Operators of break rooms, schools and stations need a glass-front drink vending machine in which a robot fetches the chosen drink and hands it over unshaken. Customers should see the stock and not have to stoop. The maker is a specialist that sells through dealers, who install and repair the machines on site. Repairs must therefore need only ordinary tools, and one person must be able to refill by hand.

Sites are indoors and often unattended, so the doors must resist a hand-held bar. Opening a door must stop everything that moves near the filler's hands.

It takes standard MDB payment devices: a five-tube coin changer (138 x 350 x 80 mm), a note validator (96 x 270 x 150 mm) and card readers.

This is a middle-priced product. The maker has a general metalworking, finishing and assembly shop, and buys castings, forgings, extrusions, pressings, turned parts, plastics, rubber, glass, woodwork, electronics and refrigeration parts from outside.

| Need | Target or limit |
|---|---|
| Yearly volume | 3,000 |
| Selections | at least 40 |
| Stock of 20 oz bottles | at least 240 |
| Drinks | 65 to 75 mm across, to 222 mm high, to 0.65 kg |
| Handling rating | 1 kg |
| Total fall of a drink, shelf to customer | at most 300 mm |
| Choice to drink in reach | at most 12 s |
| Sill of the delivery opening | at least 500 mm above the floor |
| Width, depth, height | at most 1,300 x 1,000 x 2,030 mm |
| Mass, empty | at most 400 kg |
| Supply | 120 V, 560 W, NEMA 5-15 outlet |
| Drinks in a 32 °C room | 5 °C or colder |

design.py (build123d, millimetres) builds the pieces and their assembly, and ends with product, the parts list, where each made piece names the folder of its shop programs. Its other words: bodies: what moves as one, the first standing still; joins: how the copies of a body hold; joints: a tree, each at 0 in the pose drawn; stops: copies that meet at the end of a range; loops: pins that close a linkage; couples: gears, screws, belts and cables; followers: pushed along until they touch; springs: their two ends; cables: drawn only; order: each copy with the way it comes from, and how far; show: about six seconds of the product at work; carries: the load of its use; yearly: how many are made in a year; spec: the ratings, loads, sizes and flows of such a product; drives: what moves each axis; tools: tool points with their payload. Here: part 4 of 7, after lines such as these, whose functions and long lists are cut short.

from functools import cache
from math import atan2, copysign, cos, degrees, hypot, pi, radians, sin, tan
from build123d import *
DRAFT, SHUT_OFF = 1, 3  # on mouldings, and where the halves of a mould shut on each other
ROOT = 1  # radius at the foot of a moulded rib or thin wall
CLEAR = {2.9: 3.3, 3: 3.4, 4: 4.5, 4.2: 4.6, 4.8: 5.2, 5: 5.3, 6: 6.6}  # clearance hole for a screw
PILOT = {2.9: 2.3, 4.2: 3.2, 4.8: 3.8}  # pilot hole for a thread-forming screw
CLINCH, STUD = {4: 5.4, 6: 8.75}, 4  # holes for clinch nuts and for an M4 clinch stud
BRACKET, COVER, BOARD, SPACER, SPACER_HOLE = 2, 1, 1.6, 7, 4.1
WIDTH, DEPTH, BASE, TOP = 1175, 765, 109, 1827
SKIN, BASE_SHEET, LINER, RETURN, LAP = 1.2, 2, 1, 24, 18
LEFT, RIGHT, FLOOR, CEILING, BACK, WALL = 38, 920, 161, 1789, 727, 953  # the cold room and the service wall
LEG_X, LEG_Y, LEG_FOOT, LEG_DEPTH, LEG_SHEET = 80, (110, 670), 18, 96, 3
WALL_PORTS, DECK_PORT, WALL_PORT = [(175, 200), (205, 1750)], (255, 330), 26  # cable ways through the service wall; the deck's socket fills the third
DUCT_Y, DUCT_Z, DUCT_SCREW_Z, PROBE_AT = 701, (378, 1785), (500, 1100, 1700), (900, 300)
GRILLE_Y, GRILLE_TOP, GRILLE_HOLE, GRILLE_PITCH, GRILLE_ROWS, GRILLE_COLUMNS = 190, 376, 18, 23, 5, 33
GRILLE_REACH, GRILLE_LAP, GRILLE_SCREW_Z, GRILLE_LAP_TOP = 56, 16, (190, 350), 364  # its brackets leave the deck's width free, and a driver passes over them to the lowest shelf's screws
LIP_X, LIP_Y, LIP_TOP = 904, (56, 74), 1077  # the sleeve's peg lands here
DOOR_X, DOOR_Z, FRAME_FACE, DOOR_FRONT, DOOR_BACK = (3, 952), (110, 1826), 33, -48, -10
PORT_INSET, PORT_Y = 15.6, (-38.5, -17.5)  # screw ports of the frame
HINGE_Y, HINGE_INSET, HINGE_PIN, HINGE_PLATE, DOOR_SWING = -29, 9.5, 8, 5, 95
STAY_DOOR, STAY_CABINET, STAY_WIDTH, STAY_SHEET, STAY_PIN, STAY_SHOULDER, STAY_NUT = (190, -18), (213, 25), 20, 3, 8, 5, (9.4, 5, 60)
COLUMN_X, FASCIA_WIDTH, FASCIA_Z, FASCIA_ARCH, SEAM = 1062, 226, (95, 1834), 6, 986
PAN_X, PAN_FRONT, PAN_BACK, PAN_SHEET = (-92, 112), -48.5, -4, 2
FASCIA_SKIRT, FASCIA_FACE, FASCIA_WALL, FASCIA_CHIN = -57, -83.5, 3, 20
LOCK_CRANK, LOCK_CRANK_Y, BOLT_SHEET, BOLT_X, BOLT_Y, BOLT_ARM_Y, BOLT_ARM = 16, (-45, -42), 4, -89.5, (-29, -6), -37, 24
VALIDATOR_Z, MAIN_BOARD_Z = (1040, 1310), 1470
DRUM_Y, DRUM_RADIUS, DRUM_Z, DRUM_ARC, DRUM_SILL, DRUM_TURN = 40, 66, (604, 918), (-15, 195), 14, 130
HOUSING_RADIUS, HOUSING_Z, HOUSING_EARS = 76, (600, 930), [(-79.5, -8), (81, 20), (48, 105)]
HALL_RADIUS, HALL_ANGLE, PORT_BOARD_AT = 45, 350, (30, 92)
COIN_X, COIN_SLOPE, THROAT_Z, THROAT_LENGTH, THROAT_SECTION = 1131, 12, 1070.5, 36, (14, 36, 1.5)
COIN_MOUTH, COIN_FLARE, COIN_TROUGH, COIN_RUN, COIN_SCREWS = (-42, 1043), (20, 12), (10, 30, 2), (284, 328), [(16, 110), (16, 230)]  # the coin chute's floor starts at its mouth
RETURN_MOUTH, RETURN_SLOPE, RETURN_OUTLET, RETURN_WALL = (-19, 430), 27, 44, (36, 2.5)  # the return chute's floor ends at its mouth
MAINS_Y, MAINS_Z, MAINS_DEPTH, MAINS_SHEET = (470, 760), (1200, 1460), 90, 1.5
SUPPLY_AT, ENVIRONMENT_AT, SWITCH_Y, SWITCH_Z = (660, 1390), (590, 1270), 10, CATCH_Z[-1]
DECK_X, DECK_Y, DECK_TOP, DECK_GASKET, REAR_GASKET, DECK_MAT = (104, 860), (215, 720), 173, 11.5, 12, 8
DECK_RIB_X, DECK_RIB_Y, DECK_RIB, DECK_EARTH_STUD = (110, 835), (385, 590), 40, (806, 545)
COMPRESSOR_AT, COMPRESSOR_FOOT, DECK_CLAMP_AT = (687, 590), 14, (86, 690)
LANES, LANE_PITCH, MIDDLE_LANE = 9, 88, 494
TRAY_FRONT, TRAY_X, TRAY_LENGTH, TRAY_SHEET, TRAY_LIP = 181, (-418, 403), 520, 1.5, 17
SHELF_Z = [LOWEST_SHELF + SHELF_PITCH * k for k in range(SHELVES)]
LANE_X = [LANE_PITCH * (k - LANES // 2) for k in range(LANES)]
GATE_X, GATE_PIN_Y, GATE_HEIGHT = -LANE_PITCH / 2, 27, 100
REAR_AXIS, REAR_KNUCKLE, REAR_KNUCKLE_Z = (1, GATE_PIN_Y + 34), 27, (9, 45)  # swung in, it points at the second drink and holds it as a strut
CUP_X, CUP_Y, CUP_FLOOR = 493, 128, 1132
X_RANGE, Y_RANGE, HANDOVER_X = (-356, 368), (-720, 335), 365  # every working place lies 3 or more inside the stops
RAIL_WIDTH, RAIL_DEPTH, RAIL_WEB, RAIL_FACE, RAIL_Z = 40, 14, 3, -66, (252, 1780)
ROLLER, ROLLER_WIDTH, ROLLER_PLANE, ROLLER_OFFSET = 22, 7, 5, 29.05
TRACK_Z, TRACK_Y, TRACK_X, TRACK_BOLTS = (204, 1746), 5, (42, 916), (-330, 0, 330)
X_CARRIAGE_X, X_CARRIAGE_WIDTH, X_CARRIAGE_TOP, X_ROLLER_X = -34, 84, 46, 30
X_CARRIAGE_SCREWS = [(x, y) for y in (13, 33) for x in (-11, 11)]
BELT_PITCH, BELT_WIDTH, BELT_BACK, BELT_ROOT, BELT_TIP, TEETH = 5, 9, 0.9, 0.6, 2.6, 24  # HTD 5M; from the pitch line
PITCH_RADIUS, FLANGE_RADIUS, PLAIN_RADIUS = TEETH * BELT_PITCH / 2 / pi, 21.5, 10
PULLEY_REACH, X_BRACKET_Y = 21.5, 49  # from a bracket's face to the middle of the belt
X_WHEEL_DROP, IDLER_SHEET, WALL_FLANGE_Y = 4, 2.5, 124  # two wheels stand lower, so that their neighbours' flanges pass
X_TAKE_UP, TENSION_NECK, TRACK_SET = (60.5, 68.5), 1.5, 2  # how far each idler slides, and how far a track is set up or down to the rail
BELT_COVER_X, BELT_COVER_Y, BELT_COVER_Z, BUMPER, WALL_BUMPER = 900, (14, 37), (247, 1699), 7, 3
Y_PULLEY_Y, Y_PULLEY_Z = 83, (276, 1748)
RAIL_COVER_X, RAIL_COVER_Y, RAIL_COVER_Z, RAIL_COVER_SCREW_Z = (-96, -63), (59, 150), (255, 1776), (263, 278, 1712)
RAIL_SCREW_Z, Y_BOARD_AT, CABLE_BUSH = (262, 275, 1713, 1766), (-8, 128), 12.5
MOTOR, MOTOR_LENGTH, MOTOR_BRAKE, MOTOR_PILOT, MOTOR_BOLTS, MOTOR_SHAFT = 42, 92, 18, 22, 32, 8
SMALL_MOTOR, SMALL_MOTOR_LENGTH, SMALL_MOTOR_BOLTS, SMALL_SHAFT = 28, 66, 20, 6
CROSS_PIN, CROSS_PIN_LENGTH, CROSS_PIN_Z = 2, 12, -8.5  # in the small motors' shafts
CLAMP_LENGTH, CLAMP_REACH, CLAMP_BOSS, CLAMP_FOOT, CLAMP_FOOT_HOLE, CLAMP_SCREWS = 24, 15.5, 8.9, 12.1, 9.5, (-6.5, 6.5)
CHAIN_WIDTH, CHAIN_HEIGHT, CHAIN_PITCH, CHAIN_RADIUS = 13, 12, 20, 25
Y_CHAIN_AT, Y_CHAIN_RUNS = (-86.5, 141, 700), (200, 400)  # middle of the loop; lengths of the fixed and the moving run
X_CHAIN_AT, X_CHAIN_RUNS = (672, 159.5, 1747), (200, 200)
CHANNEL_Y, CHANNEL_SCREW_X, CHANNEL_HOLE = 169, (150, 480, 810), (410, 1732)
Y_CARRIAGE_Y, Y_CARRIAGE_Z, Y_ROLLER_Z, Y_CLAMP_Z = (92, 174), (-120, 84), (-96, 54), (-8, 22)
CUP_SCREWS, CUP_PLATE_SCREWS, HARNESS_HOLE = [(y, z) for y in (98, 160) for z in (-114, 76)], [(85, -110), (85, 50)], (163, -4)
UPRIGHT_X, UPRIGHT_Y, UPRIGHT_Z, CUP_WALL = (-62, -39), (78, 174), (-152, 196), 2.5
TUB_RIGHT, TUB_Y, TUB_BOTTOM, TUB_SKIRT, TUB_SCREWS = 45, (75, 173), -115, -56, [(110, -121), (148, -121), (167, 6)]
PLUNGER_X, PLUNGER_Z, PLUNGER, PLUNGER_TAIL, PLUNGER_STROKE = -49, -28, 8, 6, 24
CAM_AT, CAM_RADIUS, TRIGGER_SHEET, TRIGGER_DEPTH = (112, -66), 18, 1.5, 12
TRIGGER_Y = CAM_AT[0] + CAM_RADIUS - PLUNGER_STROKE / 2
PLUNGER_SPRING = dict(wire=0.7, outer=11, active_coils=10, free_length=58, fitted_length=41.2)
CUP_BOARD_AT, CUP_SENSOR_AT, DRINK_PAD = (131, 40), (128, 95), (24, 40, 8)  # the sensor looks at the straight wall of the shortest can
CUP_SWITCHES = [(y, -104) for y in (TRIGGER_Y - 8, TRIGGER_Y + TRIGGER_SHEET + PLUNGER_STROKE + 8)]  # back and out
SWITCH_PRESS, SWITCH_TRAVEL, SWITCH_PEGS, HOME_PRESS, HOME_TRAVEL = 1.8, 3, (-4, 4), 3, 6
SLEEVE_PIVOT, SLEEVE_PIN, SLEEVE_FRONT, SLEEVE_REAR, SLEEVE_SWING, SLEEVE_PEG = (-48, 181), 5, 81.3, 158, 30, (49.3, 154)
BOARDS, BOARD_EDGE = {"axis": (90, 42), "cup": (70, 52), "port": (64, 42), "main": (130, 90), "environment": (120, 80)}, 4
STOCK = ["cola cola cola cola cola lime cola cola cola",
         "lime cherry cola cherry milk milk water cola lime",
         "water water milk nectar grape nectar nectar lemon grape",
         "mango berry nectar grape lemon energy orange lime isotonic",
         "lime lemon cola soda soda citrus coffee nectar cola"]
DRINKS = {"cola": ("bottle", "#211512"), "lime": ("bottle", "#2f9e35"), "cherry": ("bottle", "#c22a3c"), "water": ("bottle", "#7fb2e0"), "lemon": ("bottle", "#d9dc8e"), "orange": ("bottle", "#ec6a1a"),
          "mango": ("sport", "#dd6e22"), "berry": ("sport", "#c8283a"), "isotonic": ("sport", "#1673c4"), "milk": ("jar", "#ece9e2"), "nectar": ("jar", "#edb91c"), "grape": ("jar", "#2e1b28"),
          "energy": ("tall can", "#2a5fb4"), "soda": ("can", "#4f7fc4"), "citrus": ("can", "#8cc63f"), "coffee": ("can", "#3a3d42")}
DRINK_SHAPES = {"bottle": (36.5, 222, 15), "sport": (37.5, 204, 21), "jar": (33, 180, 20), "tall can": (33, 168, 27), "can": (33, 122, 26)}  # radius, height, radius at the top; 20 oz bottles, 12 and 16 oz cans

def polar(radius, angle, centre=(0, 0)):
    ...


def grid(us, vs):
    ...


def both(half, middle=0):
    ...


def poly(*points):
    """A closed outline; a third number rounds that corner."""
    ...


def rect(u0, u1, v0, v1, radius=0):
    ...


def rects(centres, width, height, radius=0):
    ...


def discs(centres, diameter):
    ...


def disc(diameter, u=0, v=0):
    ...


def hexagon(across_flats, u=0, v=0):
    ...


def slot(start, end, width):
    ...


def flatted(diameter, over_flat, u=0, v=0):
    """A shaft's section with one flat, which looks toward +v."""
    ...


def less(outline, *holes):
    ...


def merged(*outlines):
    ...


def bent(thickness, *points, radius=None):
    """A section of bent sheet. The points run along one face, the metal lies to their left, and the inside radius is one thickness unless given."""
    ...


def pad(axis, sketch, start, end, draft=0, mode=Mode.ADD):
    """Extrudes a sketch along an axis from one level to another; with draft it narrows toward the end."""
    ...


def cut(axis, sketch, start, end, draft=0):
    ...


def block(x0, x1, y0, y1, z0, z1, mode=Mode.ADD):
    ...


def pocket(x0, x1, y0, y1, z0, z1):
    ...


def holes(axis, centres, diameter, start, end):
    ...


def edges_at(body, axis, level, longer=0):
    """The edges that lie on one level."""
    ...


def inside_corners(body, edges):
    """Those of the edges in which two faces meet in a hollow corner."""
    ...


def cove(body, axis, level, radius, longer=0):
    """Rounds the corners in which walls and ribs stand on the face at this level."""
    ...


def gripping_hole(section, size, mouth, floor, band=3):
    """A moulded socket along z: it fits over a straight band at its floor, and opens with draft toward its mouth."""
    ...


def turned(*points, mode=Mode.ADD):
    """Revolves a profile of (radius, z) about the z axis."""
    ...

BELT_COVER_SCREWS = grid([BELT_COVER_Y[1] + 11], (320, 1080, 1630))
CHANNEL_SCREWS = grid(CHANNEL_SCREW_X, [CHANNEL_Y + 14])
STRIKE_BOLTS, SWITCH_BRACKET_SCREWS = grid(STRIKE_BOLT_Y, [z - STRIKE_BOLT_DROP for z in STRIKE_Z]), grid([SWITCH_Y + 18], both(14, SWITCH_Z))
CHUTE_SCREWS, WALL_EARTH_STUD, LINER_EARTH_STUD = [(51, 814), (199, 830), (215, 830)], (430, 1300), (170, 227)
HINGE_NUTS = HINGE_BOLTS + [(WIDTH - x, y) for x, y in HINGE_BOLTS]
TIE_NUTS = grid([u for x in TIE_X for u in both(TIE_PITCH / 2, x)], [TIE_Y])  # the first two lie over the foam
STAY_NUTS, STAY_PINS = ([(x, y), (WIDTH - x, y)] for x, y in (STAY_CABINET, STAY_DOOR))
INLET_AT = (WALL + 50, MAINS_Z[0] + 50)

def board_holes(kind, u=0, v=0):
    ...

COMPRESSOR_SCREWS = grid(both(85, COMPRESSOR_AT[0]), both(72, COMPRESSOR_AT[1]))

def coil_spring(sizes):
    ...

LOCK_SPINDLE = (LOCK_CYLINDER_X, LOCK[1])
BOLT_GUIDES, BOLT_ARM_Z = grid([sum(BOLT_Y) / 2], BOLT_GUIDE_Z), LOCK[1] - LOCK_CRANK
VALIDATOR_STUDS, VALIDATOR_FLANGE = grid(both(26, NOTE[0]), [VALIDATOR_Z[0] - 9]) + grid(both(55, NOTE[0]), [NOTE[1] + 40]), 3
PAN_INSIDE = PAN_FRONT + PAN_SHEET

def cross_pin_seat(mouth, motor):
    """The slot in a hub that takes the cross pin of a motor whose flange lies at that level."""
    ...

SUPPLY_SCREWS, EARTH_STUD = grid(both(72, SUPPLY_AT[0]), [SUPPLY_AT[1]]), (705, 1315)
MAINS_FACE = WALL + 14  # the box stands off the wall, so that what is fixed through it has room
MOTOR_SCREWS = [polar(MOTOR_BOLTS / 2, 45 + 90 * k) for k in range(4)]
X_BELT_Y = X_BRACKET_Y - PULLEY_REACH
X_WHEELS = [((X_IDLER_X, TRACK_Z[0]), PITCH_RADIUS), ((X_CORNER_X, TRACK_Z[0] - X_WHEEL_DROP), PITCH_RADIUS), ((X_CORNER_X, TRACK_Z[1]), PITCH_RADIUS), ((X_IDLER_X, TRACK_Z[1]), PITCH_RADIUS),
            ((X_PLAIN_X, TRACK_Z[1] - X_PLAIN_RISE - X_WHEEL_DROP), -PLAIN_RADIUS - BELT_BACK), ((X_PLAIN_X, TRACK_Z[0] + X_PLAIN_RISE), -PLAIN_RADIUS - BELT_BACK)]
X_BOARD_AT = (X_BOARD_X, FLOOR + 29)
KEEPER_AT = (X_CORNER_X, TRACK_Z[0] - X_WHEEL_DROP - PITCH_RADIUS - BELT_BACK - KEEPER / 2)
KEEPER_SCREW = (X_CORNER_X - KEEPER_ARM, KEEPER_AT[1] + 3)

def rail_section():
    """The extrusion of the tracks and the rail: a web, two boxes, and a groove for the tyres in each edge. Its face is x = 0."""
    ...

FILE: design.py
def make_belt_cover():
    (front, rear), x = BELT_COVER_Y, BELT_COVER_X + COVER
    with BuildPart() as cover:
        pad("z", bent(COVER, (RIGHT - 0.5, front), (x, front), (x, rear), (RIGHT, rear), (RIGHT, rear + 18)), *BELT_COVER_Z)
        holes("x", BELT_COVER_SCREWS, CLEAR[4.2], RIGHT - COVER, RIGHT)
    return cover.part


X_CHAIN_SCREW = (X_CHAIN_AT[0] - X_CHAIN_RUNS[0] - 8, X_CHAIN_AT[1])


def make_chain_channel():
    t, floor = TRAY_SHEET, X_CHAIN_AT[2] - CHAIN_RADIUS - CHAIN_HEIGHT / 2 - TRAY_SHEET
    with BuildPart() as channel:
        pad("x", bent(t, (X_CHAIN_AT[1] - 8, floor), (CHANNEL_Y + t, floor), (CHANNEL_Y + t, CEILING - t), (CHANNEL_Y + 25, CEILING - t)), 60, 900)
        holes("y", [CHANNEL_HOLE], CABLE_BUSH, CHANNEL_Y, CHANNEL_Y + t)
        cut("y", slot(*((CUP_X + x, z) for x, z in X_CHAIN_END_SCREWS), 10), CHANNEL_Y, CHANNEL_Y + t)  # for the driver
        holes("z", [X_CHAIN_SCREW], CLEAR[2.9], floor, floor + t)
        holes("z", CHANNEL_SCREWS, CLEAR[4.2], CEILING - t, CEILING)
    return channel.part


def belt(wheels, toothed_runs):
    """A toothed belt round wheels (centre, pitch radius; negative where its back runs on them)."""
    def runs(offset):
        for (a, ra), (b, rb) in zip(wheels, wheels[1:] + wheels[:1]):
            span = Vector(b) - Vector(a)
            sine = (ra - rb) / span.length
            heading = atan2(span.Y, span.X) + atan2(sine, (1 - sine * sine) ** 0.5)
            out = Vector(sin(heading), -cos(heading))
            yield Vector(a) + out * (ra + offset), Vector(b) + out * (rb + offset), Vector(cos(heading), sin(heading)), out

    def loop(offset, toothed):
        straights, edges = list(runs(offset)), []
        for k, (start, end, way, out) in enumerate(straights):
            points = [start]
            if toothed and k in toothed_runs:
                for n in range(3, int((end - start).length / BELT_PITCH) - 2):
                    points += [start + way * (n * BELT_PITCH + along) - out * depth for along, depth in ((-1.4, 0), (-0.7, BELT_TIP - BELT_ROOT), (0.7, BELT_TIP - BELT_ROOT), (1.4, 0))]
            points.append(end)
            edges += [Edge.make_line(p, q) for p, q in zip(points, points[1:])]
            edges.append(Edge.make_tangent_arc(end, way, straights[(k + 1) % len(straights)][0]))
        return Wire(edges)

    pad("z", Face(loop(BELT_BACK, False), [loop(-BELT_ROOT, True)]), *both(BELT_WIDTH / 2))


def make_x_belt():
    with BuildPart() as part:
        belt(X_WHEELS, (0, 3))
    return part.part


def make_y_belt():
    with BuildPart() as part:
        belt([((Y_PULLEY_Y, z), PITCH_RADIUS) for z in Y_PULLEY_Z], (1,))
    return part.part


def make_belt_clamp():
    """The belt's pitch line is the x axis, its teeth look toward -y. It screws on by its foot (Y axis) or by its base (X axis)."""
    half, base, mouth_z = CLAMP_LENGTH / 2, CLAMP_REACH - 3, -BELT_WIDTH / 2 - 1
    teeth = [poly((x - 1.35, -BELT_TIP - 1), (x - 0.75, -BELT_ROOT - 0.05), (x + 0.75, -BELT_ROOT - 0.05), (x + 1.35, -BELT_TIP - 1)) for x in (-7.5, -2.5, 2.5, 7.5)]
    with BuildPart() as clamp:
        block(-half, half, -CLAMP_FOOT, 4.2, base, CLAMP_REACH)
        pad("z", rect(-half, half, BELT_BACK - 0.05, 4.2), base, mouth_z, 0.55)
        pad("z", merged(rect(-half, half, -5.8, -BELT_TIP - 0.05), *teeth), base, mouth_z, 0.55)
        pad("z", rects(grid(CLAMP_SCREWS, [(-CLAMP_FOOT - 5) / 2]), 6.4, CLAMP_FOOT - 5), base, 5.8, 0.55)
        holes("z", grid(CLAMP_SCREWS, [-CLAMP_BOSS]), PILOT[2.9], 5, CLAMP_REACH)
        holes("y", grid(CLAMP_SCREWS, [CLAMP_FOOT_HOLE]), PILOT[2.9], -CLAMP_FOOT - 1, -4)
    return clamp.part


def toothed_wheel():
    """An HTD 5M pulley with two flanges."""
    tip = PITCH_RADIUS - BELT_ROOT - 0.02
    pad("z", less(disc(2 * tip), discs([polar(tip - 0.7, 360 / TEETH * k) for k in range(TEETH)], 3.1)), -5, 5)
    for way in (-1, 1):
        pad("z", disc(2 * FLANGE_RADIUS), way * 5, way * 6)


def make_drive_pulley():
    with BuildPart() as pulley:
        toothed_wheel()
        pad("z", disc(20), 6, 15)
        cut("z", disc(MOTOR_SHAFT + 0.02), -6, 15)
        holes("y", [(0, 10.5)], 4, 0, 11)
    return pulley.part


def make_idler_wheel():
    with BuildPart() as wheel:
        toothed_wheel()
        cut("z", disc(10.1), -6, 6)
        cut("z", disc(24), -6, -3)
    return wheel.part


def make_plain_wheel():
    with BuildPart() as wheel:
        turned((5.05, -3), (8, -3), (8, -6), (12, -6), (12, -5), (PLAIN_RADIUS, -5), (PLAIN_RADIUS, 5), (12, 5), (12, 6), (5.05, 6))
    return wheel.part


def idler_post():
    turned((0, -3.1), (5, -3.1), (5, 6.1), (6, 6.1), (6, PULLEY_REACH), (0, PULLEY_REACH))
    pad("z", hexagon(13), -3.1, -5.8)


def make_idler_stud():
    with BuildPart() as stud:
        idler_post()
        cut("z", disc(4), PULLEY_REACH, PULLEY_REACH - 12)
    return stud.part


def make_tension_stud():
    """Its flat neck lies in the bracket's slot and can't turn, so that the thumb nut alone draws it tight."""
    with BuildPart() as stud:
        idler_post()
        pad("z", slot(*grid(both(TENSION_NECK), [0]), 5.1), PULLEY_REACH, PULLEY_REACH + IDLER_SHEET - 0.3)
        pad("z", disc(5), PULLEY_REACH, PULLEY_REACH + IDLER_SHEET + 5)
    return stud.part


def make_thumb_nut():
    """Its serrated face bites the bracket. The two idlers together take up 32 mm of the belt."""
    with BuildPart() as nut:
        turned((2.5, 0), (5, 0), (5, 1), (10, 1), (10, 5), (2.5, 5))
    return nut.part


ROLLER_MIDDLE, ROLLER_THREAD = ROLLER_PLANE + 1, 9  # from the carriage's face


def make_roller_stud():
    low, high = both(ROLLER_WIDTH / 2 + 0.05, ROLLER_MIDDLE)
    with BuildPart() as stud:
        turned((0, -ROLLER_THREAD), (2.5, -ROLLER_THREAD), (2.5, 0), (5, 0), (5, low), (4.25, low), (4.25, high), (5.5, high), (5.5, high + 0.8), (0, high + 0.8))
        pad("z", hexagon(8), high + 0.8, high + 3.5)
    return stud.part


def make_roller_tyre():
    low, high = both(ROLLER_WIDTH / 2, ROLLER_MIDDLE)
    with BuildPart() as tyre:
        turned((4.27, low), (ROLLER / 2, low, 3.4), (ROLLER / 2, high, 3.4), (4.27, high))
    return tyre.part


def gear_motor(length):
    """A brushless motor with planetary gearbox and encoder; its flange is z = 0."""
    r, bore, cap = MOTOR / 2, MOTOR_SHAFT / 2 + 0.02, length - 18
    turned((bore, -2), (MOTOR_PILOT / 2, -2), (MOTOR_PILOT / 2, 0), (r, 0), (r, 38), (r - 1, 38), (r - 1, 40), (r, 40), (r, cap), (r - 2, cap), (r - 2, length, 2), (0, length), (0, 14), (bore, 14))
    holes("z", MOTOR_SCREWS, 4, 0, 9)


def make_x_motor():
    """It has no brake: with a door open the rail is pushed aside by hand, to fill the lanes behind it."""
    with BuildPart() as motor:
        gear_motor(MOTOR_LENGTH)
    return motor.part


def make_axis_motor():
    with BuildPart() as motor:
        gear_motor(MOTOR_LENGTH + MOTOR_BRAKE)
    return motor.part


def make_axis_motor_shaft():
    with BuildPart() as shaft:
        pad("z", disc(MOTOR_SHAFT), -4, 13.9)
        pad("z", flatted(MOTOR_SHAFT, MOTOR_SHAFT - 0.5), -4, -29)
    return shaft.part


def make_small_motor():
    r, bore = SMALL_MOTOR / 2, SMALL_SHAFT / 2 + 0.02
    with BuildPart() as motor:
        turned((bore, -1.5), (6, -1.5), (6, 0), (r, 0), (r, 26), (r - 1, 26), (r - 1, SMALL_MOTOR_LENGTH, 1.5), (0, SMALL_MOTOR_LENGTH), (0, 10), (bore, 10))
        holes("z", grid([0], both(SMALL_MOTOR_BOLTS / 2)), 3, 0, 7)
    return motor.part


def make_small_motor_shaft():
    with BuildPart() as shaft:
        pad("z", disc(SMALL_SHAFT), -3, 9.9)
        pad("z", flatted(SMALL_SHAFT, SMALL_SHAFT - 0.5), -3, -15)
        pad("y", disc(CROSS_PIN, 0, CROSS_PIN_Z), *both(CROSS_PIN_LENGTH / 2))
    return shaft.part


def cable_chain(runs):
    r, (fixed, moving) = CHAIN_RADIUS, runs

    def band(height):
        ring = less(disc(2 * r + height), disc(2 * r - height), rect(-2 * r, 2 * r, 0, 2 * r))
        return merged(ring, rect(*both(height / 2, -r), 0, fixed), rect(*both(height / 2, r), 0, moving))

    pivots = [Pos(-r, v) * Rot(0, 0, 180) for v in range(10, fixed, CHAIN_PITCH)] + [Pos(r, v) for v in range(10, moving, CHAIN_PITCH)] + [Rot(0, 0, -22.5 - 45 * k) * Pos(r, 0) for k in range(4)]
    pad("z", band(CHAIN_HEIGHT), *both(CHAIN_WIDTH / 2))
    cut("z", band(CHAIN_HEIGHT - 3.6), *both(CHAIN_WIDTH / 2 - 2))
    with Locations(*pivots):
        Box(CHAIN_HEIGHT + 2, 10, CHAIN_WIDTH - 4, mode=Mode.SUBTRACT)
    with Locations(*[p * Pos(0, 7, z) for p in pivots for z in both(CHAIN_WIDTH / 2)]):
        Box(CHAIN_HEIGHT + 4, 0.8, 1.6, mode=Mode.SUBTRACT)
    with Locations(*[p * Pos(0, 0, z) for p in pivots for z in both(CHAIN_WIDTH / 2)]):
        Cylinder(2.5, 0.8, mode=Mode.SUBTRACT)


def make_y_chain():
    end = Y_CHAIN_RUNS[0]
    with BuildPart() as chain:
        cable_chain(Y_CHAIN_RUNS)
        block(*both(CHAIN_HEIGHT / 2, -CHAIN_RADIUS), end - 2, end + 14, CHAIN_WIDTH / 2 - 1.5, CHAIN_WIDTH / 2)
        holes("z", [(-CHAIN_RADIUS, end + 8)], CLEAR[3], 0, CHAIN_WIDTH)
    return chain.part


def make_x_chain():
    end, outer = X_CHAIN_RUNS[0], -CHAIN_RADIUS - CHAIN_HEIGHT / 2
    with BuildPart() as chain:
        cable_chain(X_CHAIN_RUNS)
        block(outer, outer + 1.8, end - 2, end + 14, *both(CHAIN_WIDTH / 2))
        pad("x", disc(6, end + 8, 0), outer, outer + 4)
        holes("x", [(end + 8, 0)], PILOT[2.9], outer, outer + 5)
    return chain.part


CHAIN_END_SCREWS, CHAIN_END_REACH = grid([CHAIN_RADIUS - 12], (-14, -2)), 21.5


def make_chain_end():
    """The chain's moving end bracket, about the end of the moving run."""
    outer, side = CHAIN_RADIUS + CHAIN_HEIGHT / 2 + 0.1, CHAIN_WIDTH / 2 + 0.1
    with BuildPart() as end:
        block(outer - 10, outer + 1.4, -20, 4, -side - 1.4, side + 1.4)
        pocket(0, outer, -20, 4, -side, side)
        block(outer - 10, outer - 7, -20, 4, side, CHAIN_END_REACH)
        block(CHAIN_RADIUS - 16, outer - 7, -20, 4, CHAIN_END_REACH - 2, CHAIN_END_REACH)
        holes("z", CHAIN_END_SCREWS, CLEAR[3], side, CHAIN_END_REACH)
    return end.part


# ---------------------------------------------------------------- Picker: rail
FOOT_Z, HEAD_Z = TRACK_Z[0] + X_CARRIAGE_TOP, TRACK_Z[1] - X_CARRIAGE_TOP
RAIL_BRACKET = RAIL_FACE + BRACKET
RAIL_COVER_SCREWS = grid([RAIL_COVER_Y[0] + 9], RAIL_COVER_SCREW_Z)
FLANGE_SCREWS = [(X_CARRIAGE_X + x, y) for x, y in X_CARRIAGE_SCREWS]
BUFFER_Z = (CUP_FLOOR + Y_CARRIAGE_Z[0] + Y_RANGE[0] - 4, CUP_FLOOR + Y_CARRIAGE_Z[1] + Y_RANGE[1] + 4)
STOP_SCREW_Z = BUFFER_Z[1] + 8.2  # a screw's head backs the upper buffer, as the rail's foot backs the lower
Y_CHAIN_SCREW, HOME_SWITCH_AT, RAIL_CABLE_HOLE = (Y_CHAIN_AT[1] - CHAIN_RADIUS, Y_CHAIN_AT[2] + Y_CHAIN_RUNS[0] + 8), (CUP_Y + 12.6, 1752), (CUP_Y, 1733)

FOOT_STUDS, HEAD_STUDS = grid([CUP_Y], RAIL_SCREW_Z[:2]) + [(Y_PULLEY_Y, Y_PULLEY_Z[0])], grid([CUP_Y], RAIL_SCREW_Z[2:])  # their heads lie flush, since the cup passes close by
MOTOR_COVER_SCREWS = grid((-20, 34), [68])
HEAD_FLANGE_Y = X_CHAIN_AT[1] - CHAIN_END_REACH
X_CHAIN_END_SCREWS = [(X_CHAIN_AT[0] - X_CHAIN_RUNS[1] - v - CUP_X, X_CHAIN_AT[2] + u) for u, v in CHAIN_END_SCREWS]


def make_y_rail():
    with BuildPart() as rail:
        pad("z", rail_section(), *RAIL_Z)
        holes("x", grid([0], (*RAIL_SCREW_Z, STOP_SCREW_Z)), CLEAR[4], -RAIL_WEB, 0)
        holes("x", grid([0], BUFFER_Z), 4, -RAIL_WEB, 0)
        holes("x", [(RAIL_CABLE_HOLE[0] - CUP_Y, RAIL_CABLE_HOLE[1])], CABLE_BUSH, -RAIL_WEB, 0)
        holes("x", [(y - CUP_Y, z) for y, z in (Y_CHAIN_SCREW, HOME_SWITCH_AT)], 3, -RAIL_DEPTH, -RAIL_DEPTH / 2)
    return rail.part


def make_rail_foot():
    t, front, nose = BRACKET, RAIL_COVER_Y[0] + 2.5, BELT_COVER_X - BUMPER - CUP_X - X_RANGE[1]
    with BuildPart() as foot:
        pad("y", bent(t, (RAIL_FACE, BUFFER_Z[0] - 4.2), (RAIL_FACE, FOOT_Z), (8, FOOT_Z)), front, CUP_Y + 22)
        pad("z", poly((RAIL_FACE + 5, front), (RAIL_FACE + 5, 4, 3), (8, 4), (nose, BELT_COVER_Y[0], 3), (nose, BELT_COVER_Y[1], 3), (8, front)), FOOT_Z, FOOT_Z + t)
        holes("x", FOOT_STUDS, STUD, RAIL_FACE, RAIL_BRACKET)
        holes("x", RAIL_COVER_SCREWS[:2], PILOT[4.2], RAIL_FACE, RAIL_BRACKET)
        holes("z", FLANGE_SCREWS, CLEAR[4], FOOT_Z, FOOT_Z + t)
    return foot.part


def make_rail_head():
    t, under, front, (y, z) = BRACKET, HEAD_Z - BRACKET, RAIL_COVER_Y[0] + 2.5, (Y_PULLEY_Y, Y_PULLEY_Z[1])
    with BuildPart() as head:
        pad("y", bent(t, (RAIL_FACE, RAIL_Z[1] - 4), (RAIL_FACE, under), (50, under)), 77, HEAD_FLANGE_Y - 4)
        pad("x", poly((front, under + 7, 3), (78, under + 7), (78, RAIL_Z[1] - 4), (front, RAIL_Z[1] - 4, 3)), RAIL_FACE, RAIL_BRACKET)
        pad("x", rects([RAIL_CABLE_HOLE], 24, 22, 3), RAIL_FACE, RAIL_BRACKET)
        pad("z", poly((-60, 4, 3), (8, 4, 3), (8, 56), (50, 56, 3), (50, 151, 3), (-60, 151, 3)), under, HEAD_Z)
        pad("z", bent(t, (6, HEAD_FLANGE_Y), (RAIL_FACE, HEAD_FLANGE_Y), (RAIL_FACE, CUP_Y)), 1748, RAIL_Z[1] - 4)
        holes("x", [(y, z)], MOTOR_PILOT + 0.2, RAIL_FACE, RAIL_BRACKET)
        holes("x", [(y + u, z + v) for u, v in MOTOR_SCREWS], CLEAR[4], RAIL_FACE, RAIL_BRACKET)
        holes("x", HEAD_STUDS, STUD, RAIL_FACE, RAIL_BRACKET)
        holes("x", RAIL_COVER_SCREWS[2:], PILOT[4.2], RAIL_FACE, RAIL_BRACKET)
        holes("x", [RAIL_CABLE_HOLE], CABLE_BUSH, RAIL_FACE, RAIL_BRACKET)
        holes("y", X_CHAIN_END_SCREWS, PILOT[2.9], HEAD_FLANGE_Y - t, HEAD_FLANGE_Y)
        holes("z", FLANGE_SCREWS + MOTOR_COVER_SCREWS, CLEAR[4], under, HEAD_Z)
        holes("z", board_holes("axis", *Y_BOARD_AT), SPACER_HOLE, under, HEAD_Z)
    return head.part


def make_rail_cover():
    (left, right), (front, rear), (z0, z1) = RAIL_COVER_X, RAIL_COVER_Y, RAIL_COVER_Z
    with BuildPart() as cover:
        pad("z", bent(COVER, (left, rear), (left, front), (right, front), (right, front + 15)), z0, z1)
        pocket(right - 4, right, front - 1, front + 16, Y_PULLEY_Z[1] - 26, z1)  # for the motor
        pocket(left, left + COVER, HOME_SWITCH_AT[0] - 9, rear, HOME_SWITCH_AT[1] - 10, z1)
        holes("x", RAIL_COVER_SCREWS, CLEAR[4.2], right - COVER, right)
    return cover.part


def make_motor_cover():
    front, top = RAIL_COVER_Y[0], RAIL_COVER_Z[1]
    with BuildPart() as cover:
        pad("x", bent(COVER, (CUP_Y - 4, top), (front, top), (front, HEAD_Z), (front + 18, HEAD_Z)), -56, 50)
        holes("z", MOTOR_COVER_SCREWS, PILOT[4.2], HEAD_Z, HEAD_Z + COVER)
    return cover.part


def make_buffer():
    with BuildPart() as buffer:
        turned((0, -RAIL_WEB), (2, -RAIL_WEB), (2, 0), (4, 0), (4, 2.8), (0, 2.8))
    return buffer.part


def make_cable_bush():
    with BuildPart() as bush:
        turned((5.2, -BRACKET - RAIL_WEB), (CABLE_BUSH / 2, -BRACKET - RAIL_WEB), (CABLE_BUSH / 2, 0), (8, 0), (8, 1.5), (5.2, 1.5))
    return bush.part


def make_home_switch():
    with BuildPart() as switch:
        block(-6, 6, -5, 24, 0, 2)
        block(-6, 6, 5, 24, 0, 17)
        holes("z", [(0, 14)], 4.1, 11 - HOME_TRAVEL, 17)
        holes("z", [(0, 0)], CLEAR[3], 0, 2)
    return switch.part


def make_home_button():
    """The left wall presses it in when the rail is at home."""
    with BuildPart() as button:
        pad("z", disc(4, 0, 14), 11, CUP_X + X_RANGE[0] + RAIL_FACE - RAIL_DEPTH - LEFT + HOME_PRESS)
    return button.part


# ---------------------------------------------------------------- Picker: carriage and cup
PLATE_X = (UPRIGHT_X[0] - COVER - BRACKET, UPRIGHT_X[0] - COVER)
UPRIGHT_FLOOR = UPRIGHT_X[1] - CUP_WALL
Y_CLAMP_FACE, Y_BELT_X = Y_PULLEY_Y + PITCH_RADIUS - CLAMP_FOOT, RAIL_FACE - PULLEY_REACH
Y_CLAMP_SCREWS = [(Y_BELT_X + CLAMP_FOOT_HOLE, z + side) for z in Y_CLAMP_Z for side in CLAMP_SCREWS]
Y_CHAIN_END_SCREWS = [(Y_CHAIN_AT[1] + u, Y_CHAIN_AT[2] + Y_CHAIN_RUNS[1] + v - CUP_FLOOR) for u, v in CHAIN_END_SCREWS]
BELT_SPRING_AT = (Y_BELT_X + CLAMP_FOOT_HOLE, Y_CLAMP_Z[0] - 19)
CAM_MOTOR_SCREWS, CUP_BOARD_X = grid([CAM_AT[0]], both(SMALL_MOTOR_BOLTS / 2, CAM_AT[1])), UPRIGHT_FLOOR - 4.5
CUP_CABLE_HOLE, KNUCKLE_END, Y_ROLLERS = (140, -9), 121, grid(both(ROLLER_OFFSET, CUP_Y), Y_ROLLER_Z)


def make_y_carriage():
    x0, x1 = PLATE_X
    with BuildPart() as carriage:
        pad("x", rect(*Y_CARRIAGE_Y, *Y_CARRIAGE_Z, 3), x0, x1)
        pad("z", bent(BRACKET, (Y_BELT_X + 2, Y_CLAMP_FACE - BRACKET), (x1, Y_CLAMP_FACE - BRACKET), (x1, CUP_Y)), Y_CLAMP_Z[0] - 25, Y_CLAMP_Z[1] + 14)
        holes("x", Y_ROLLERS, CLEAR[5], x0, x1)
        holes("x", CUP_SCREWS, CLEAR[4.2], x0, x1)
        holes("x", Y_CHAIN_END_SCREWS, PILOT[2.9], x0, x1)
        holes("x", [CAM_AT, HARNESS_HOLE], CABLE_BUSH, x0, x1)
        holes("y", Y_CLAMP_SCREWS, CLEAR[2.9], Y_CLAMP_FACE - BRACKET, Y_CLAMP_FACE)
        holes("y", [BELT_SPRING_AT], PILOT[2.9], Y_CLAMP_FACE - BRACKET, Y_CLAMP_FACE)
    return carriage.part


def make_belt_spring():
    """A torsion spring under the lower clamp: one leg is screwed to the carriage, the other leans on the belt's teeth."""
    wire, reach = 1.2, CLAMP_FOOT - BELT_ROOT + 0.3
    with BuildPart() as spring:
        pad("y", less(disc(5.8), disc(3.4)), -BRACKET - wire, -BRACKET)
        pad("z", disc(wire, 0, -BRACKET - wire / 2), -2.2, -16)
        pad("x", less(disc(9, -BRACKET + 3.3, -16), disc(9 - 2 * wire, -BRACKET + 3.3, -16)), 0.6, -8)
        pad("x", slot((-BRACKET + 7, -17), (reach - wire / 2, -32), wire), -8, -8 + wire)
        pad("x", disc(wire, reach - wire / 2, -32), -15, -7)
    return spring.part


def make_cup_plate():
    x0, x1 = PLATE_X[1], UPRIGHT_X[0]
    with BuildPart() as plate:
        pad("x", rect(*UPRIGHT_Y, UPRIGHT_Z[0], Y_CARRIAGE_Z[1], 3), x0, x1)
        holes("x", CUP_SCREWS, CLEAR[4.2], x0, x1)
        holes("x", CUP_PLATE_SCREWS, CLEAR[2.9], x0, x1)
        holes("x", Y_CHAIN_END_SCREWS, 4, x0, x1)
        holes("x", [CAM_AT, *Y_ROLLERS], 11, x0, x1)
        holes("x", [HARNESS_HOLE], CABLE_BUSH, x0, x1)
    return plate.part


CAM_BUSH_PROFILE = [(4.1, -2.5), (5.2, -2.5), (5.53, -2), (5.53, 0), (7.5, 0), (7.5, 1), (4.1, 1)]


def make_cam_bush():
    with BuildPart() as bush:
        turned(*CAM_BUSH_PROFILE)
    return bush.part


def make_cup_upright():
    """The flat housing of plunger, cam and board, open toward the carriage."""
    (rim, back), (y0, y1), (z0, z1), wall, floor = UPRIGHT_X, UPRIGHT_Y, UPRIGHT_Z, CUP_WALL, UPRIGHT_FLOOR
    pivot_x, pivot_z = SLEEVE_PIVOT
    sleeve_stop = pivot_z + 6 / cos(radians(SLEEVE_SWING)) + (back - pivot_x) * tan(radians(SLEEVE_SWING))
    with BuildPart() as upright:
        pad("x", rect(y0, y1, z0, z1, 4), rim, back, DRAFT)
        cut("x", rect(y0 + wall, y1 - wall, z0 + wall, z1 - wall, 1.5), rim, floor, DRAFT)
        cove(upright, "x", floor, ROOT)
        for places, size, level, pilot in ((CUP_SCREWS, 8.6, rim, PILOT[4.2]), (CUP_PLATE_SCREWS, 6.2, rim, PILOT[2.9]), (board_holes("cup", *CUP_BOARD_AT), 6.2, CUP_BOARD_X, PILOT[2.9]), (TUB_SCREWS, 6.2, floor - 5.5, PILOT[2.9])):
            pad("x", discs(places, size), floor, level, DRAFT)
            cut("x", discs(places, pilot), level, back if places is TUB_SCREWS else floor + 0.8, 0.55 * (level == rim))
        pad("x", rect(108, 111, PLUNGER_Z - 7, PLUNGER_Z + 7), floor, PLUNGER_X - 7, DRAFT)  # the plunger's front guide
        pad("x", rect(KNUCKLE_END + 0.4, KNUCKLE_END + 3, pivot_z - 8, z1 - 1.5), floor, pivot_x - 7, DRAFT)  # carries the sleeve's pin
        cut("x", rect(SLEEVE_FRONT - 0.3, SLEEVE_FRONT + 3.5, pivot_z - 9, sleeve_stop), floor - ROOT, back)
        cut("x", rect(SLEEVE_FRONT - 0.3, KNUCKLE_END + 0.3, pivot_z - 6.3, pivot_z + 6.3), floor - ROOT, back)  # the sleeve's knuckle goes in here
        holes("x", [CAM_AT], 12.3, floor, back)
        holes("x", CAM_MOTOR_SCREWS, CLEAR[3], floor, back)
        holes("x", [CUP_CABLE_HOLE], 8, floor, back)
        holes("x", [CUP_SENSOR_AT], 6.5, floor, back)
        holes("x", [(y + side, z) for y, z in CUP_SWITCHES for side in SWITCH_PEGS], 2.5, floor, back)
        holes("y", [(PLUNGER_X, PLUNGER_Z)], PLUNGER + 0.25, y1 - 5, y1 + 1)
        holes("y", [(PLUNGER_X, PLUNGER_Z)], PLUNGER_TAIL + 0.25, 107, 112)
        holes("y", [SLEEVE_PIVOT], SLEEVE_PIN - 0.05, y0 - 1, KNUCKLE_END + 4)
    return upright.part


def tub_body(wall):
    (y0, y1), left = TUB_Y, UPRIGHT_X[1]
    right, bottom = TUB_RIGHT - wall, TUB_BOTTOM + wall
    with BuildPart() as body:
        pad("x", rect(y0 + wall, y1 - wall, bottom, -wall, 1.5 if wall else 3), left, right, 0.55)
        if wall:
            fillet(edges_at(body, "x", right), ROOT)
        pad("z", poly((left, y0 - 1), (right, y0 - 1), (right, y1 + 1), (left, y1 + 1)), TUB_BOTTOM - 1, 1, mode=Mode.INTERSECT)
        cut("z", less(rect(right - 28 + wall, right + 2, y0 - 2, y0 + 28), disc(2 * (28 - wall), right - 28 + wall, y0 + 28)), TUB_BOTTOM - 1, 1)
        cut("y", less(rect(right - 14 + wall, right + 2, TUB_BOTTOM - 2, TUB_BOTTOM + 14), disc(2 * (14 - wall), right - 14 + wall, TUB_BOTTOM + 14)), y0 - 1, y1 + 1)
    return body.part


def make_cup_base():
    """The tub over the plunger motor; the drink stands on its top."""
    left = UPRIGHT_X[1]
    with BuildPart() as base:
        add(tub_body(0))
        add(tub_body(CUP_WALL), mode=Mode.SUBTRACT)
        pad("x", rect(TUB_Y[0], TUB_Y[0] + CUP_WALL, TUB_BOTTOM + 4, -4), left, TUB_SKIRT, 0.6)
        for y, z in TUB_SCREWS:
            pad("x", slot((y, z), (y - 3 * (z > 0), z - copysign(2.5, z)), 8), left, left + CUP_WALL)
        holes("x", TUB_SCREWS, CLEAR[2.9], left, left + CUP_WALL)
    return base.part


def make_sleeve():
    """It hangs from its pin and keeps the drink upright; tipped, its left wall sweeps the drink off the base."""
    front, (pivot_x, pivot_z), (peg_x, peg_z), left, right = SLEEVE_FRONT, SLEEVE_PIVOT, SLEEVE_PEG, UPRIGHT_X[1] + 0.1, TUB_RIGHT - 1
    wall, corner = CUP_WALL, right - 24
    face = poly((left, 2), (corner, 2), (corner, peg_z - 5), (peg_x + 3.5, peg_z - 5, 3), (peg_x + 3.5, peg_z + 5, 3), (28, peg_z + 9), (28, pivot_z + 39, 24), (-22, pivot_z + 39, 24), (-22, pivot_z + 6), (pivot_x - 6, pivot_z + 6, 5.9), (pivot_x - 6, pivot_z - 6, 5.9), (left, pivot_z - 6))
    with BuildPart() as sleeve:
        pad("y", face, front, front + wall)
        pad("y", rect(left, left + 3.2, 2, pivot_z - 8), front, SLEEVE_REAR, 0.55)
        pad("z", poly((corner - 2, front), (right, front, 23.9), (right - 0.55, SLEEVE_REAR), (right - 2.05, SLEEVE_REAR), (right - wall - 0.1, front + wall, 21.4), (corner - 2, front + wall)), 2, peg_z - 10)
        fillet([edge for edge in inside_corners(sleeve, edges_at(sleeve, "y", front + wall, peg_z)) if edge.center().X > left + 1], wall / 2)
        pad("y", disc(10, *SLEEVE_PIVOT), front, KNUCKLE_END, 0.55)
        pad("y", disc(7, *SLEEVE_PEG), front, LIP_Y[1] - 7, 0.55)
        cut("y", disc(3, *SLEEVE_PEG), front + wall, LIP_Y[1] - 5, 0.55)
        cut("x", less(rect(front + 24, SLEEVE_REAR, 1, peg_z), poly((front + 24, 2), (SLEEVE_REAR, 2.6), (SLEEVE_REAR, peg_z - 10.6), (front + 24, peg_z - 10))), corner, right + 1)
        holes("y", [SLEEVE_PIVOT], SLEEVE_PIN + 0.2, front, KNUCKLE_END)
    return sleeve.part


def make_drink_pad():
    """It stops the drink that the gate kicks into the cup, without a rebound."""
    width, height, thickness = DRINK_PAD
    with BuildPart() as gel:
        pad("y", rects([(0, 60)], width, height, 4), SLEEVE_FRONT + CUP_WALL, SLEEVE_FRONT + CUP_WALL + thickness)
    return gel.part


def make_cam():
    """An eccentric that the motor's cross pin drives; z = 0 is the motor's flange. It swings up on the way out, and so pushes close under the plunger."""
    centre = (-PLUNGER_STROKE / 2, 0)
    with BuildPart() as cam:
        pad("z", disc(2 * CAM_RADIUS, *centre), -8, -16)
        cut("z", disc(2 * CAM_RADIUS - 5, *centre), -16, -11, DRAFT)
        pad("z", disc(11), -6, -8)
        pad("z", disc(11), -11, -21.8, DRAFT)
        pad("z", disc(8), -21.8, -24.8)
        gripping_hole(lambda size: flatted(size, size - 0.5), SMALL_SHAFT - 0.04, -6, -15)
        cross_pin_seat(-6, 0)
        cut("z", disc(4), -24.8, -15, DRAFT)
    return cam.part


PLUNGER_TIP, PLUNGER_BACK = UPRIGHT_Y[1] + 1 - TRIGGER_Y, UPRIGHT_Y[0] + 3 - TRIGGER_Y
PLUNGER_GROOVE = (5, -0.75, 0)  # for an E-clip DIN 6799 5
PLUNGER_PROFILE = [(0, PLUNGER_BACK), (PLUNGER_TAIL / 2 - 0.5, PLUNGER_BACK), (PLUNGER_TAIL / 2, PLUNGER_BACK + 0.5), (PLUNGER_TAIL / 2, TRIGGER_SHEET + 0.05), (PLUNGER / 2, TRIGGER_SHEET + 0.05),
                   (PLUNGER / 2, PLUNGER_TIP - 0.8), (PLUNGER / 2 - 0.8, PLUNGER_TIP), (0, PLUNGER_TIP)]


def make_plunger():
    """It runs in two plain guides, which take food-grade grease, as does the cam."""
    diameter, start, end = PLUNGER_GROOVE
    with BuildPart() as plunger:
        turned(*PLUNGER_PROFILE)
        cut("z", less(disc(PLUNGER), disc(diameter)), start, end)
    return plunger.part


def make_trigger():
    """A channel with the cam on its front flange."""
    t, front, rear, web, edge, low = TRIGGER_SHEET, TRIGGER_Y, TRIGGER_Y + TRIGGER_DEPTH, PLUNGER_X - 10.5, UPRIGHT_FLOOR - 0.4, CAM_AT[1] - PLUNGER_STROKE / 2 - 2
    with BuildPart() as trigger:
        pad("z", bent(t, (edge, rear), (web, rear), (web, front), (edge, front)), low, PLUNGER_Z + 9)
        pad("y", poly((edge, low), (web + 5, low), (web + 5, low - 14), (UPRIGHT_X[0] + 0.4, low - 14), (UPRIGHT_X[0] + 0.4, low - 28), (edge, low - 28)), front, front + t)
        holes("y", [(PLUNGER_X, PLUNGER_Z)], PLUNGER_TAIL + 0.1, front, front + t)
        holes("y", [(PLUNGER_X, PLUNGER_Z)], PLUNGER + 0.1, front + t, rear)
    return trigger.part


def make_plunger_spring():
    return coil_spring(PLUNGER_SPRING)


def make_microswitch():
    catch = CUP_WALL + 0.1
    with BuildPart() as switch:
        block(-6.5, 6.5, -3, 3, -10, 0)
        holes("x", [(0, -7)], 2.1, 3 + SWITCH_PRESS - SWITCH_TRAVEL, 6.5)
        pad("z", discs(grid(SWITCH_PEGS, [0]), 2.4), 0, catch)
        pad("z", discs(grid(SWITCH_PEGS, [0]), 3.2), catch, catch + 1.6, 20)
    return switch.part


def make_microswitch_button():
    """Drawn pressed in."""
    with BuildPart() as button:
        pad("x", disc(2, 0, -7), 3, 7.95)
    return button.part


# ---------------------------------------------------------------- Boards, drinks and standard parts
def board_hole_size(kind):
    return 3.2 if kind == "cup" else SPACER_HOLE


def bare_board(kind):
    with BuildPart() as board:
        pad("z", rects([(0, 0)], *BOARDS[kind]), 0, BOARD)
        holes("z", board_holes(kind), board_hole_size(kind), 0, BOARD)
    return board.part


def make_axis_board():
    return bare_board("axis")


def make_cup_board():
    return bare_board("cup")


def make_port_board():
    return bare_board("port")


def make_main_board():
    return bare_board("main")


def make_environment_board():
    return bare_board("environment")


def make_board_spacer():
    low, high = -BRACKET - 0.05, SPACER + BOARD + 0.05
    with BuildPart() as spacer:
        turned((0, low - 2.5), (1.4, low - 2.5), (2.6, low), (1.95, low), (1.95, 0), (3.4, 0), (3.4, SPACER), (1.95, SPACER), (1.95, high), (2.6, high), (1.4, high + 2.5), (0, high + 2.5))
    return spacer.part


def make_drink(kind):
    shape = DRINKS[kind][0]
    radius, height, top = DRINK_SHAPES[shape]
    if "can" in shape:
        side = [(radius - 6, 0), (radius, 7, 4), (radius, height - 16, 6), (top, height - 4), (top, height), (top - 2, height), (top - 2, height - 3), (0, height - 3)]
    else:
        neck, shoulder = height - 22, height - (72 if shape == "bottle" else 50)
        side = [(radius, 0, 8), (radius, 32, 12), (radius - 3, 48, 25), (radius, 66, 25), (radius, shoulder, 28), (top - 2, neck - 4, 6), (top - 2, neck + 4), (top + 1, neck + 4), (top + 1, neck + 6), (top, neck + 6), (top, height, 2), (0, height)]
    with BuildPart() as drink:
        turned((0, 0), *side)
    return drink.part


def make_screw(diameter, length, head, height, pointed=False):
    """A pan or button head screw; a thread-forming one has a point."""
    r = diameter / 2
    tip = [(0, -length), (0.2 * r, -length), (r, -length + 0.8 * diameter)] if pointed else [(0, -length), (0.78 * r, -length), (r, -length + 0.12 * diameter)]
    with BuildPart() as screw:
        turned(*tip, (r, 0), (head / 2, 0), (head / 2, height, 0.55 * height), (0, height))
        for size in ((0.5 * head, 0.12 * head), (0.12 * head, 0.5 * head)):
            cut("z", rects([(0, 0)], *size), height, 0.5 * height)
    return screw.part


def make_security_screw():
    """A button head whose socket has a pin in it, so that no ordinary key or driver goes in."""
    with BuildPart() as screw:
        turned((0, -12), (2.4, -12), (3, -11.3), (3, 0), (5.25, 0), (5.25, 3.3, 1.8), (0, 3.3))
        cut("z", less(hexagon(4.6), disc(2)), 3.3, 1.3)
    return screw.part


def make_hexagon_bolt(diameter, length, flats, height):
    with BuildPart() as bolt:
        pad("z", disc(diameter), -length, 0)
        pad("z", hexagon(flats), 0, height)
    return bolt.part


def make_countersunk_screw(diameter, length):
    with BuildPart() as screw:
        turned((0, -length), (diameter / 2, -length), (diameter / 2, -0.62 * diameter), (1.12 * diameter, 0), (0, 0))
    return screw.part


def make_nut(diameter, flats, height):
    with BuildPart() as nut:
        pad("z", less(hexagon(flats), disc(diameter)), 0, height)
    return nut.part


def make_toothed_washer():
    with BuildPart() as washer:
        pad("z", less(disc(8), disc(4.3), discs([polar(4, 45 * k) for k in range(8)], 1.6)), 0, 0.5)
    return washer.part


def make_lock_nut(diameter, flats, body, height):
    with BuildPart() as nut:
        pad("z", hexagon(flats), 0, body)
        pad("z", disc(flats - 0.5), body, height, 15)
        cut("z", disc(diameter), 0, height)
    return nut.part


def make_washer():
    with BuildPart() as washer:
        pad("z", less(disc(9), disc(4.3)), 0, 0.8)
    return washer.part


def make_clinch_nut(diameter, outside, height):
    r, shank = diameter / 2, CLINCH[diameter] / 2
    with BuildPart() as nut:
        turned((r, -0.9), (shank, -0.9), (shank, 0), (outside / 2, 0), (outside / 2, height), (r, height))
    return nut.part


def make_rod(diameter, start, end):
    with BuildPart() as rod:
        pad("z", disc(diameter), start, end)
        chamfer(rod.edges().filter_by(GeomType.CIRCLE), 0.08 * diameter if diameter < 6 else 0.2)
    return rod.part


def make_e_clip():
    with BuildPart() as clip:
        pad("z", less(disc(11), disc(5), rect(0, 6, -2.05, 2.05)), 0, 0.7)
    return clip.part


def make_wall_bumper():
    with BuildPart() as bumper:
        pad("x", rect(*both(20), *both(12.5), 3), 0, WALL_BUMPER)
    return bumper.part


def make_bumper():
    with BuildPart() as bumper:
        turned((0, -BUMPER), (5.05, -BUMPER), (6, 0), (0, 0))
    return bumper.part


# ---------------------------------------------------------------- Places
EAST, WEST, REARWARD, FORWARD, UP, DOWN = (1, 0, 0), (-1, 0, 0), (0, 1, 0), (0, -1, 0), (0, 0, 1), (0, 0, -1)
OVER = Rot(0, 180, 0)
RAIL, CUP, COLUMN = Pos(CUP_X, 0, 0), Pos(CUP_X, 0, CUP_FLOOR), Pos(COLUMN_X, 0, 0)


def at(point, way=UP, x_way=None):
    """A place whose z axis looks along way."""
    return Plane(point, x_dir=x_way or (REARWARD if way[0] else EAST), z_dir=way).location


def on(way, level, points, frame=Pos()):
    """Places on a face that looks along way, at a level; the points are those of a sketch on that face."""
    axis = [abs(c) for c in way].index(1)
    return [frame * at((*p[:axis], level, *p[axis:]), way) for p in points]


def toward(start, end):
    return at((start.X, start.Y, DECK_TOP), UP, end - start)


LEGS = [Pos(LEG_X, y, 0) for y in LEG_Y] + [Pos(WIDTH - LEG_X, y, 0) * Rot(0, 0, 180) for y in LEG_Y]
HINGE_LEVELS = (BASE - HINGE_PLATE / 2, TOP + HINGE_PLATE / 2)
HINGE_PIVOTS = [(HINGE_INSET, HINGE_Y), (WIDTH - HINGE_INSET, HINGE_Y)]
LANE_ORIGINS = [Pos(MIDDLE_LANE + x, TRAY_FRONT, z) for z in SHELF_Z for x in LANE_X]
GATE_ORIGINS = [lane * Pos(GATE_X, 0, 0) for lane in LANE_ORIGINS]
GATE_PINS = [gate * Pos(0, GATE_PIN_Y, 0) for gate in GATE_ORIGINS]
REAR_POSTS = [gate * Pos(*REAR_AXIS, 0) for gate in GATE_ORIGINS]
LAST_DIVIDERS = [Pos(MIDDLE_LANE + LANE_X[-1] - GATE_X, TRAY_FRONT, z) for z in SHELF_Z]
LANE_DRINKS = [kind for shelf in STOCK[::-1] for kind in shelf.split()]
DIVIDERS = GATE_ORIGINS + LAST_DIVIDERS
CUP_DRINK = "milk"
CUP_DRINK_AT = CUP * Pos((UPRIGHT_X[1] + TUB_RIGHT) / 2, SLEEVE_FRONT + CUP_WALL + DRINK_PAD[2] + DRINK_SHAPES[DRINKS[CUP_DRINK][0]][0] + 0.1, 0)
STAY_Z = DOOR_Z[0] - STAY_SHOULDER + 0.1
STAYS = [at((*pin, STAY_Z), UP, Vector(nut) - Vector(pin)) for pin, nut in zip(STAY_PINS, STAY_NUTS)]

X_CARRIAGES = [Pos(CUP_X + X_CARRIAGE_X, 0, TRACK_Z[0]), Pos(CUP_X + X_CARRIAGE_X, 0, TRACK_Z[1]) * OVER]
ROLLERS = [p for carriage in X_CARRIAGES for p in on(REARWARD, TRACK_Y - 1, grid(both(X_ROLLER_X), both(ROLLER_OFFSET)), carriage)] + on(WEST, PLATE_X[0], Y_ROLLERS, CUP)
X_DRIVE, X_IDLERS, X_PLAINS = (on(REARWARD, X_BELT_Y, [X_WHEELS[k][0] for k in wheels]) for wheels in ([1], [0, 3, 2], [5, 4]))
Y_IDLER, Y_DRIVE = on(EAST, Y_BELT_X, grid([Y_PULLEY_Y], Y_PULLEY_Z), RAIL)
DRIVE_PULLEYS = [X_DRIVE[0], Y_DRIVE]
AXIS_MOTORS = [pulley * Pos(0, 0, PULLEY_REACH + BRACKET) for pulley in DRIVE_PULLEYS]
CAM_MOTOR, PORT_MOTOR = CUP * at((UPRIGHT_X[1], *CAM_AT), EAST), COLUMN * Pos(0, DRUM_Y, HOUSING_Z[1] + BRACKET)
X_CLAMPS = [at((CUP_X + X_CARRIAGE_X, X_BELT_Y, z + PITCH_RADIUS), REARWARD, WEST) for z in TRACK_Z]
Y_CLAMPS = [CUP * at((Y_BELT_X, Y_PULLEY_Y + PITCH_RADIUS, z), EAST, DOWN) for z in Y_CLAMP_Z]
X_CHAIN, Y_CHAIN = at(X_CHAIN_AT, FORWARD, UP), RAIL * at(Y_CHAIN_AT, EAST)
KEEPER_WHEEL = at((KEEPER_AT[0], X_BELT_Y, KEEPER_AT[1]), REARWARD)
PLUNGER_PLACE = CUP * at((PLUNGER_X, TRIGGER_Y, PLUNGER_Z), REARWARD)
HOME_SWITCH = RAIL * at((RAIL_FACE - RAIL_DEPTH, *HOME_SWITCH_AT), WEST, FORWARD)

MICROSWITCHES = [CUP * at((UPRIGHT_FLOOR, *place), EAST, way) for place, way in zip(CUP_SWITCHES, (REARWARD, FORWARD))]
SPINDLE = COLUMN * Pos(LOCK_SPINDLE[0], 0, LOCK_SPINDLE[1])
CRANK_PIN = SPINDLE * at((0, LOCK_CRANK_Y[0], -LOCK_CRANK), REARWARD)
COIN_THROAT = Pos(COIN_X, FASCIA_FACE + FASCIA_WALL, THROAT_Z) * Rot(-90 - COIN_SLOPE, 0, 0)
COIN_CHUTE, RETURN_CHUTE = Pos(COIN_X, *COIN_MOUTH) * Rot(-COIN_SLOPE, 0, 0), Pos(COLUMN_X, *RETURN_MOUTH) * Rot(RETURN_SLOPE, 0, 0)
GRILLE_BRACKETS = [Pos(LEFT, 0, sum(GRILLE_SCREW_Z) / 2), Pos(RIGHT, 0, sum(GRILLE_SCREW_Z) / 2) * OVER]
DECK_SOCKET, PROBE = at((RIGHT, *DECK_PORT), WEST), at((PROBE_AT[0], GRILLE_Y + COVER, PROBE_AT[1]), FORWARD, UP)
INLET, CORD_PLUG = at((INLET_AT[0], MAINS_Y[1], INLET_AT[1]), REARWARD), Pos(WIDTH - 55, DEPTH - 20, 0) * Rot(0, 0, 90)
FRAME_SCREW_Z = (DOOR_Z[0] + PORT_INSET, DOOR_Z[1] - PORT_INSET)
EARTH_SEATS = {"box": at((MAINS_FACE, *EARTH_STUD), EAST), "wall": at((WALL, *WALL_EARTH_STUD), EAST), "liner": at((RIGHT, *LINER_EARTH_STUD), WEST), "deck": at((*DECK_EARTH_STUD, DECK_TOP))}  # masked in coating
BOARD_SEATS = {"x": ("axis", at((X_BOARD_AT[0], X_BRACKET_Y + BRACKET, X_BOARD_AT[1]), REARWARD)), "y": ("axis", RAIL * Pos(*Y_BOARD_AT, HEAD_Z)), "port": ("port", COLUMN * Pos(*PORT_BOARD_AT, HOUSING_Z[1] + BRACKET)),
               "main": ("main", COLUMN * at((0, PAN_INSIDE, MAIN_BOARD_Z), REARWARD)), "environment": ("environment", at((MAINS_FACE, *ENVIRONMENT_AT), EAST))}
BOARD_PLACES = {name: seat * Pos(0, 0, SPACER) for name, (_, seat) in BOARD_SEATS.items()} | {"cup": CUP * at((CUP_BOARD_X, *CUP_BOARD_AT), WEST)}

# Small standard parts: for each job, the piece and its places. Each goes in against its z axis, but the studs along it.
# Every machine screw, set screw and idler post without a lock nut or toothed washer goes in with thread locker.
SHEET, SHORT_SHEET, SMALL, SHORT, LONG = "Sheet screw", "Short sheet screw", "Plastics screw", "Short plastics screw", "Frame screw"
M4, M3, SHORT_M3 = "Screw M4", "Screw M3", "Short screw M3"
FASTENERS = {
    "base nuts": ("Clinch nut", on(UP, BASE + BASE_SHEET, HINGE_NUTS + STAY_NUTS)),
    "top nuts": ("Clinch nut", on(DOWN, TOP - SKIN, HINGE_NUTS + TIE_NUTS)),
    "deck nut": ("Clinch nut", on(DOWN, FLOOR - LINER, [DECK_CLAMP_AT])),
    "compressor nuts": ("Clinch nut", on(DOWN, DECK_TOP - BRACKET, COMPRESSOR_SCREWS)),
    "door nut": ("Clinch nut", on(UP, DOOR_Z[0] + PAN_SHEET, STAY_PINS[1:])),
    "strike nuts": ("Clinch nut", on(WEST, WALL - SKIN, STRIKE_BOLTS)),
    "guide nuts": ("Clinch nut", on(WEST, PAN_X[0], BOLT_GUIDES, COLUMN)),
    **{f"{end} carriage nuts": ("Clinch nut M4", on(DOWN, X_CARRIAGE_TOP - BRACKET, X_CARRIAGE_SCREWS[:2], carriage)) for end, carriage in zip(("lower", "upper"), X_CARRIAGES)},
    **{f"{end} bracket nuts": ("Clinch nut M4", on(DOWN, X_CARRIAGE_TOP - 2 * BRACKET, X_CARRIAGE_SCREWS[2:], carriage)) for end, carriage in zip(("lower", "upper"), X_CARRIAGES)},
    "keeper nut": ("Clinch nut M4", on(REARWARD, X_BRACKET_Y + BRACKET, [KEEPER_SCREW])),
    "foot studs": ("Clinch stud", on(WEST, RAIL_BRACKET, FOOT_STUDS, RAIL)),
    "head studs": ("Clinch stud", on(WEST, RAIL_BRACKET, HEAD_STUDS, RAIL)),
    "motor bracket stud": ("Clinch stud", on(FORWARD, X_BRACKET_Y + BRACKET, [X_WHEELS[5][0]])),
    "corner studs": ("Clinch stud", on(FORWARD, X_BRACKET_Y + BRACKET, [X_WHEELS[2][0], X_WHEELS[4][0]])),
    "validator studs": ("Clinch stud", on(REARWARD, PAN_FRONT, VALIDATOR_STUDS, COLUMN)),
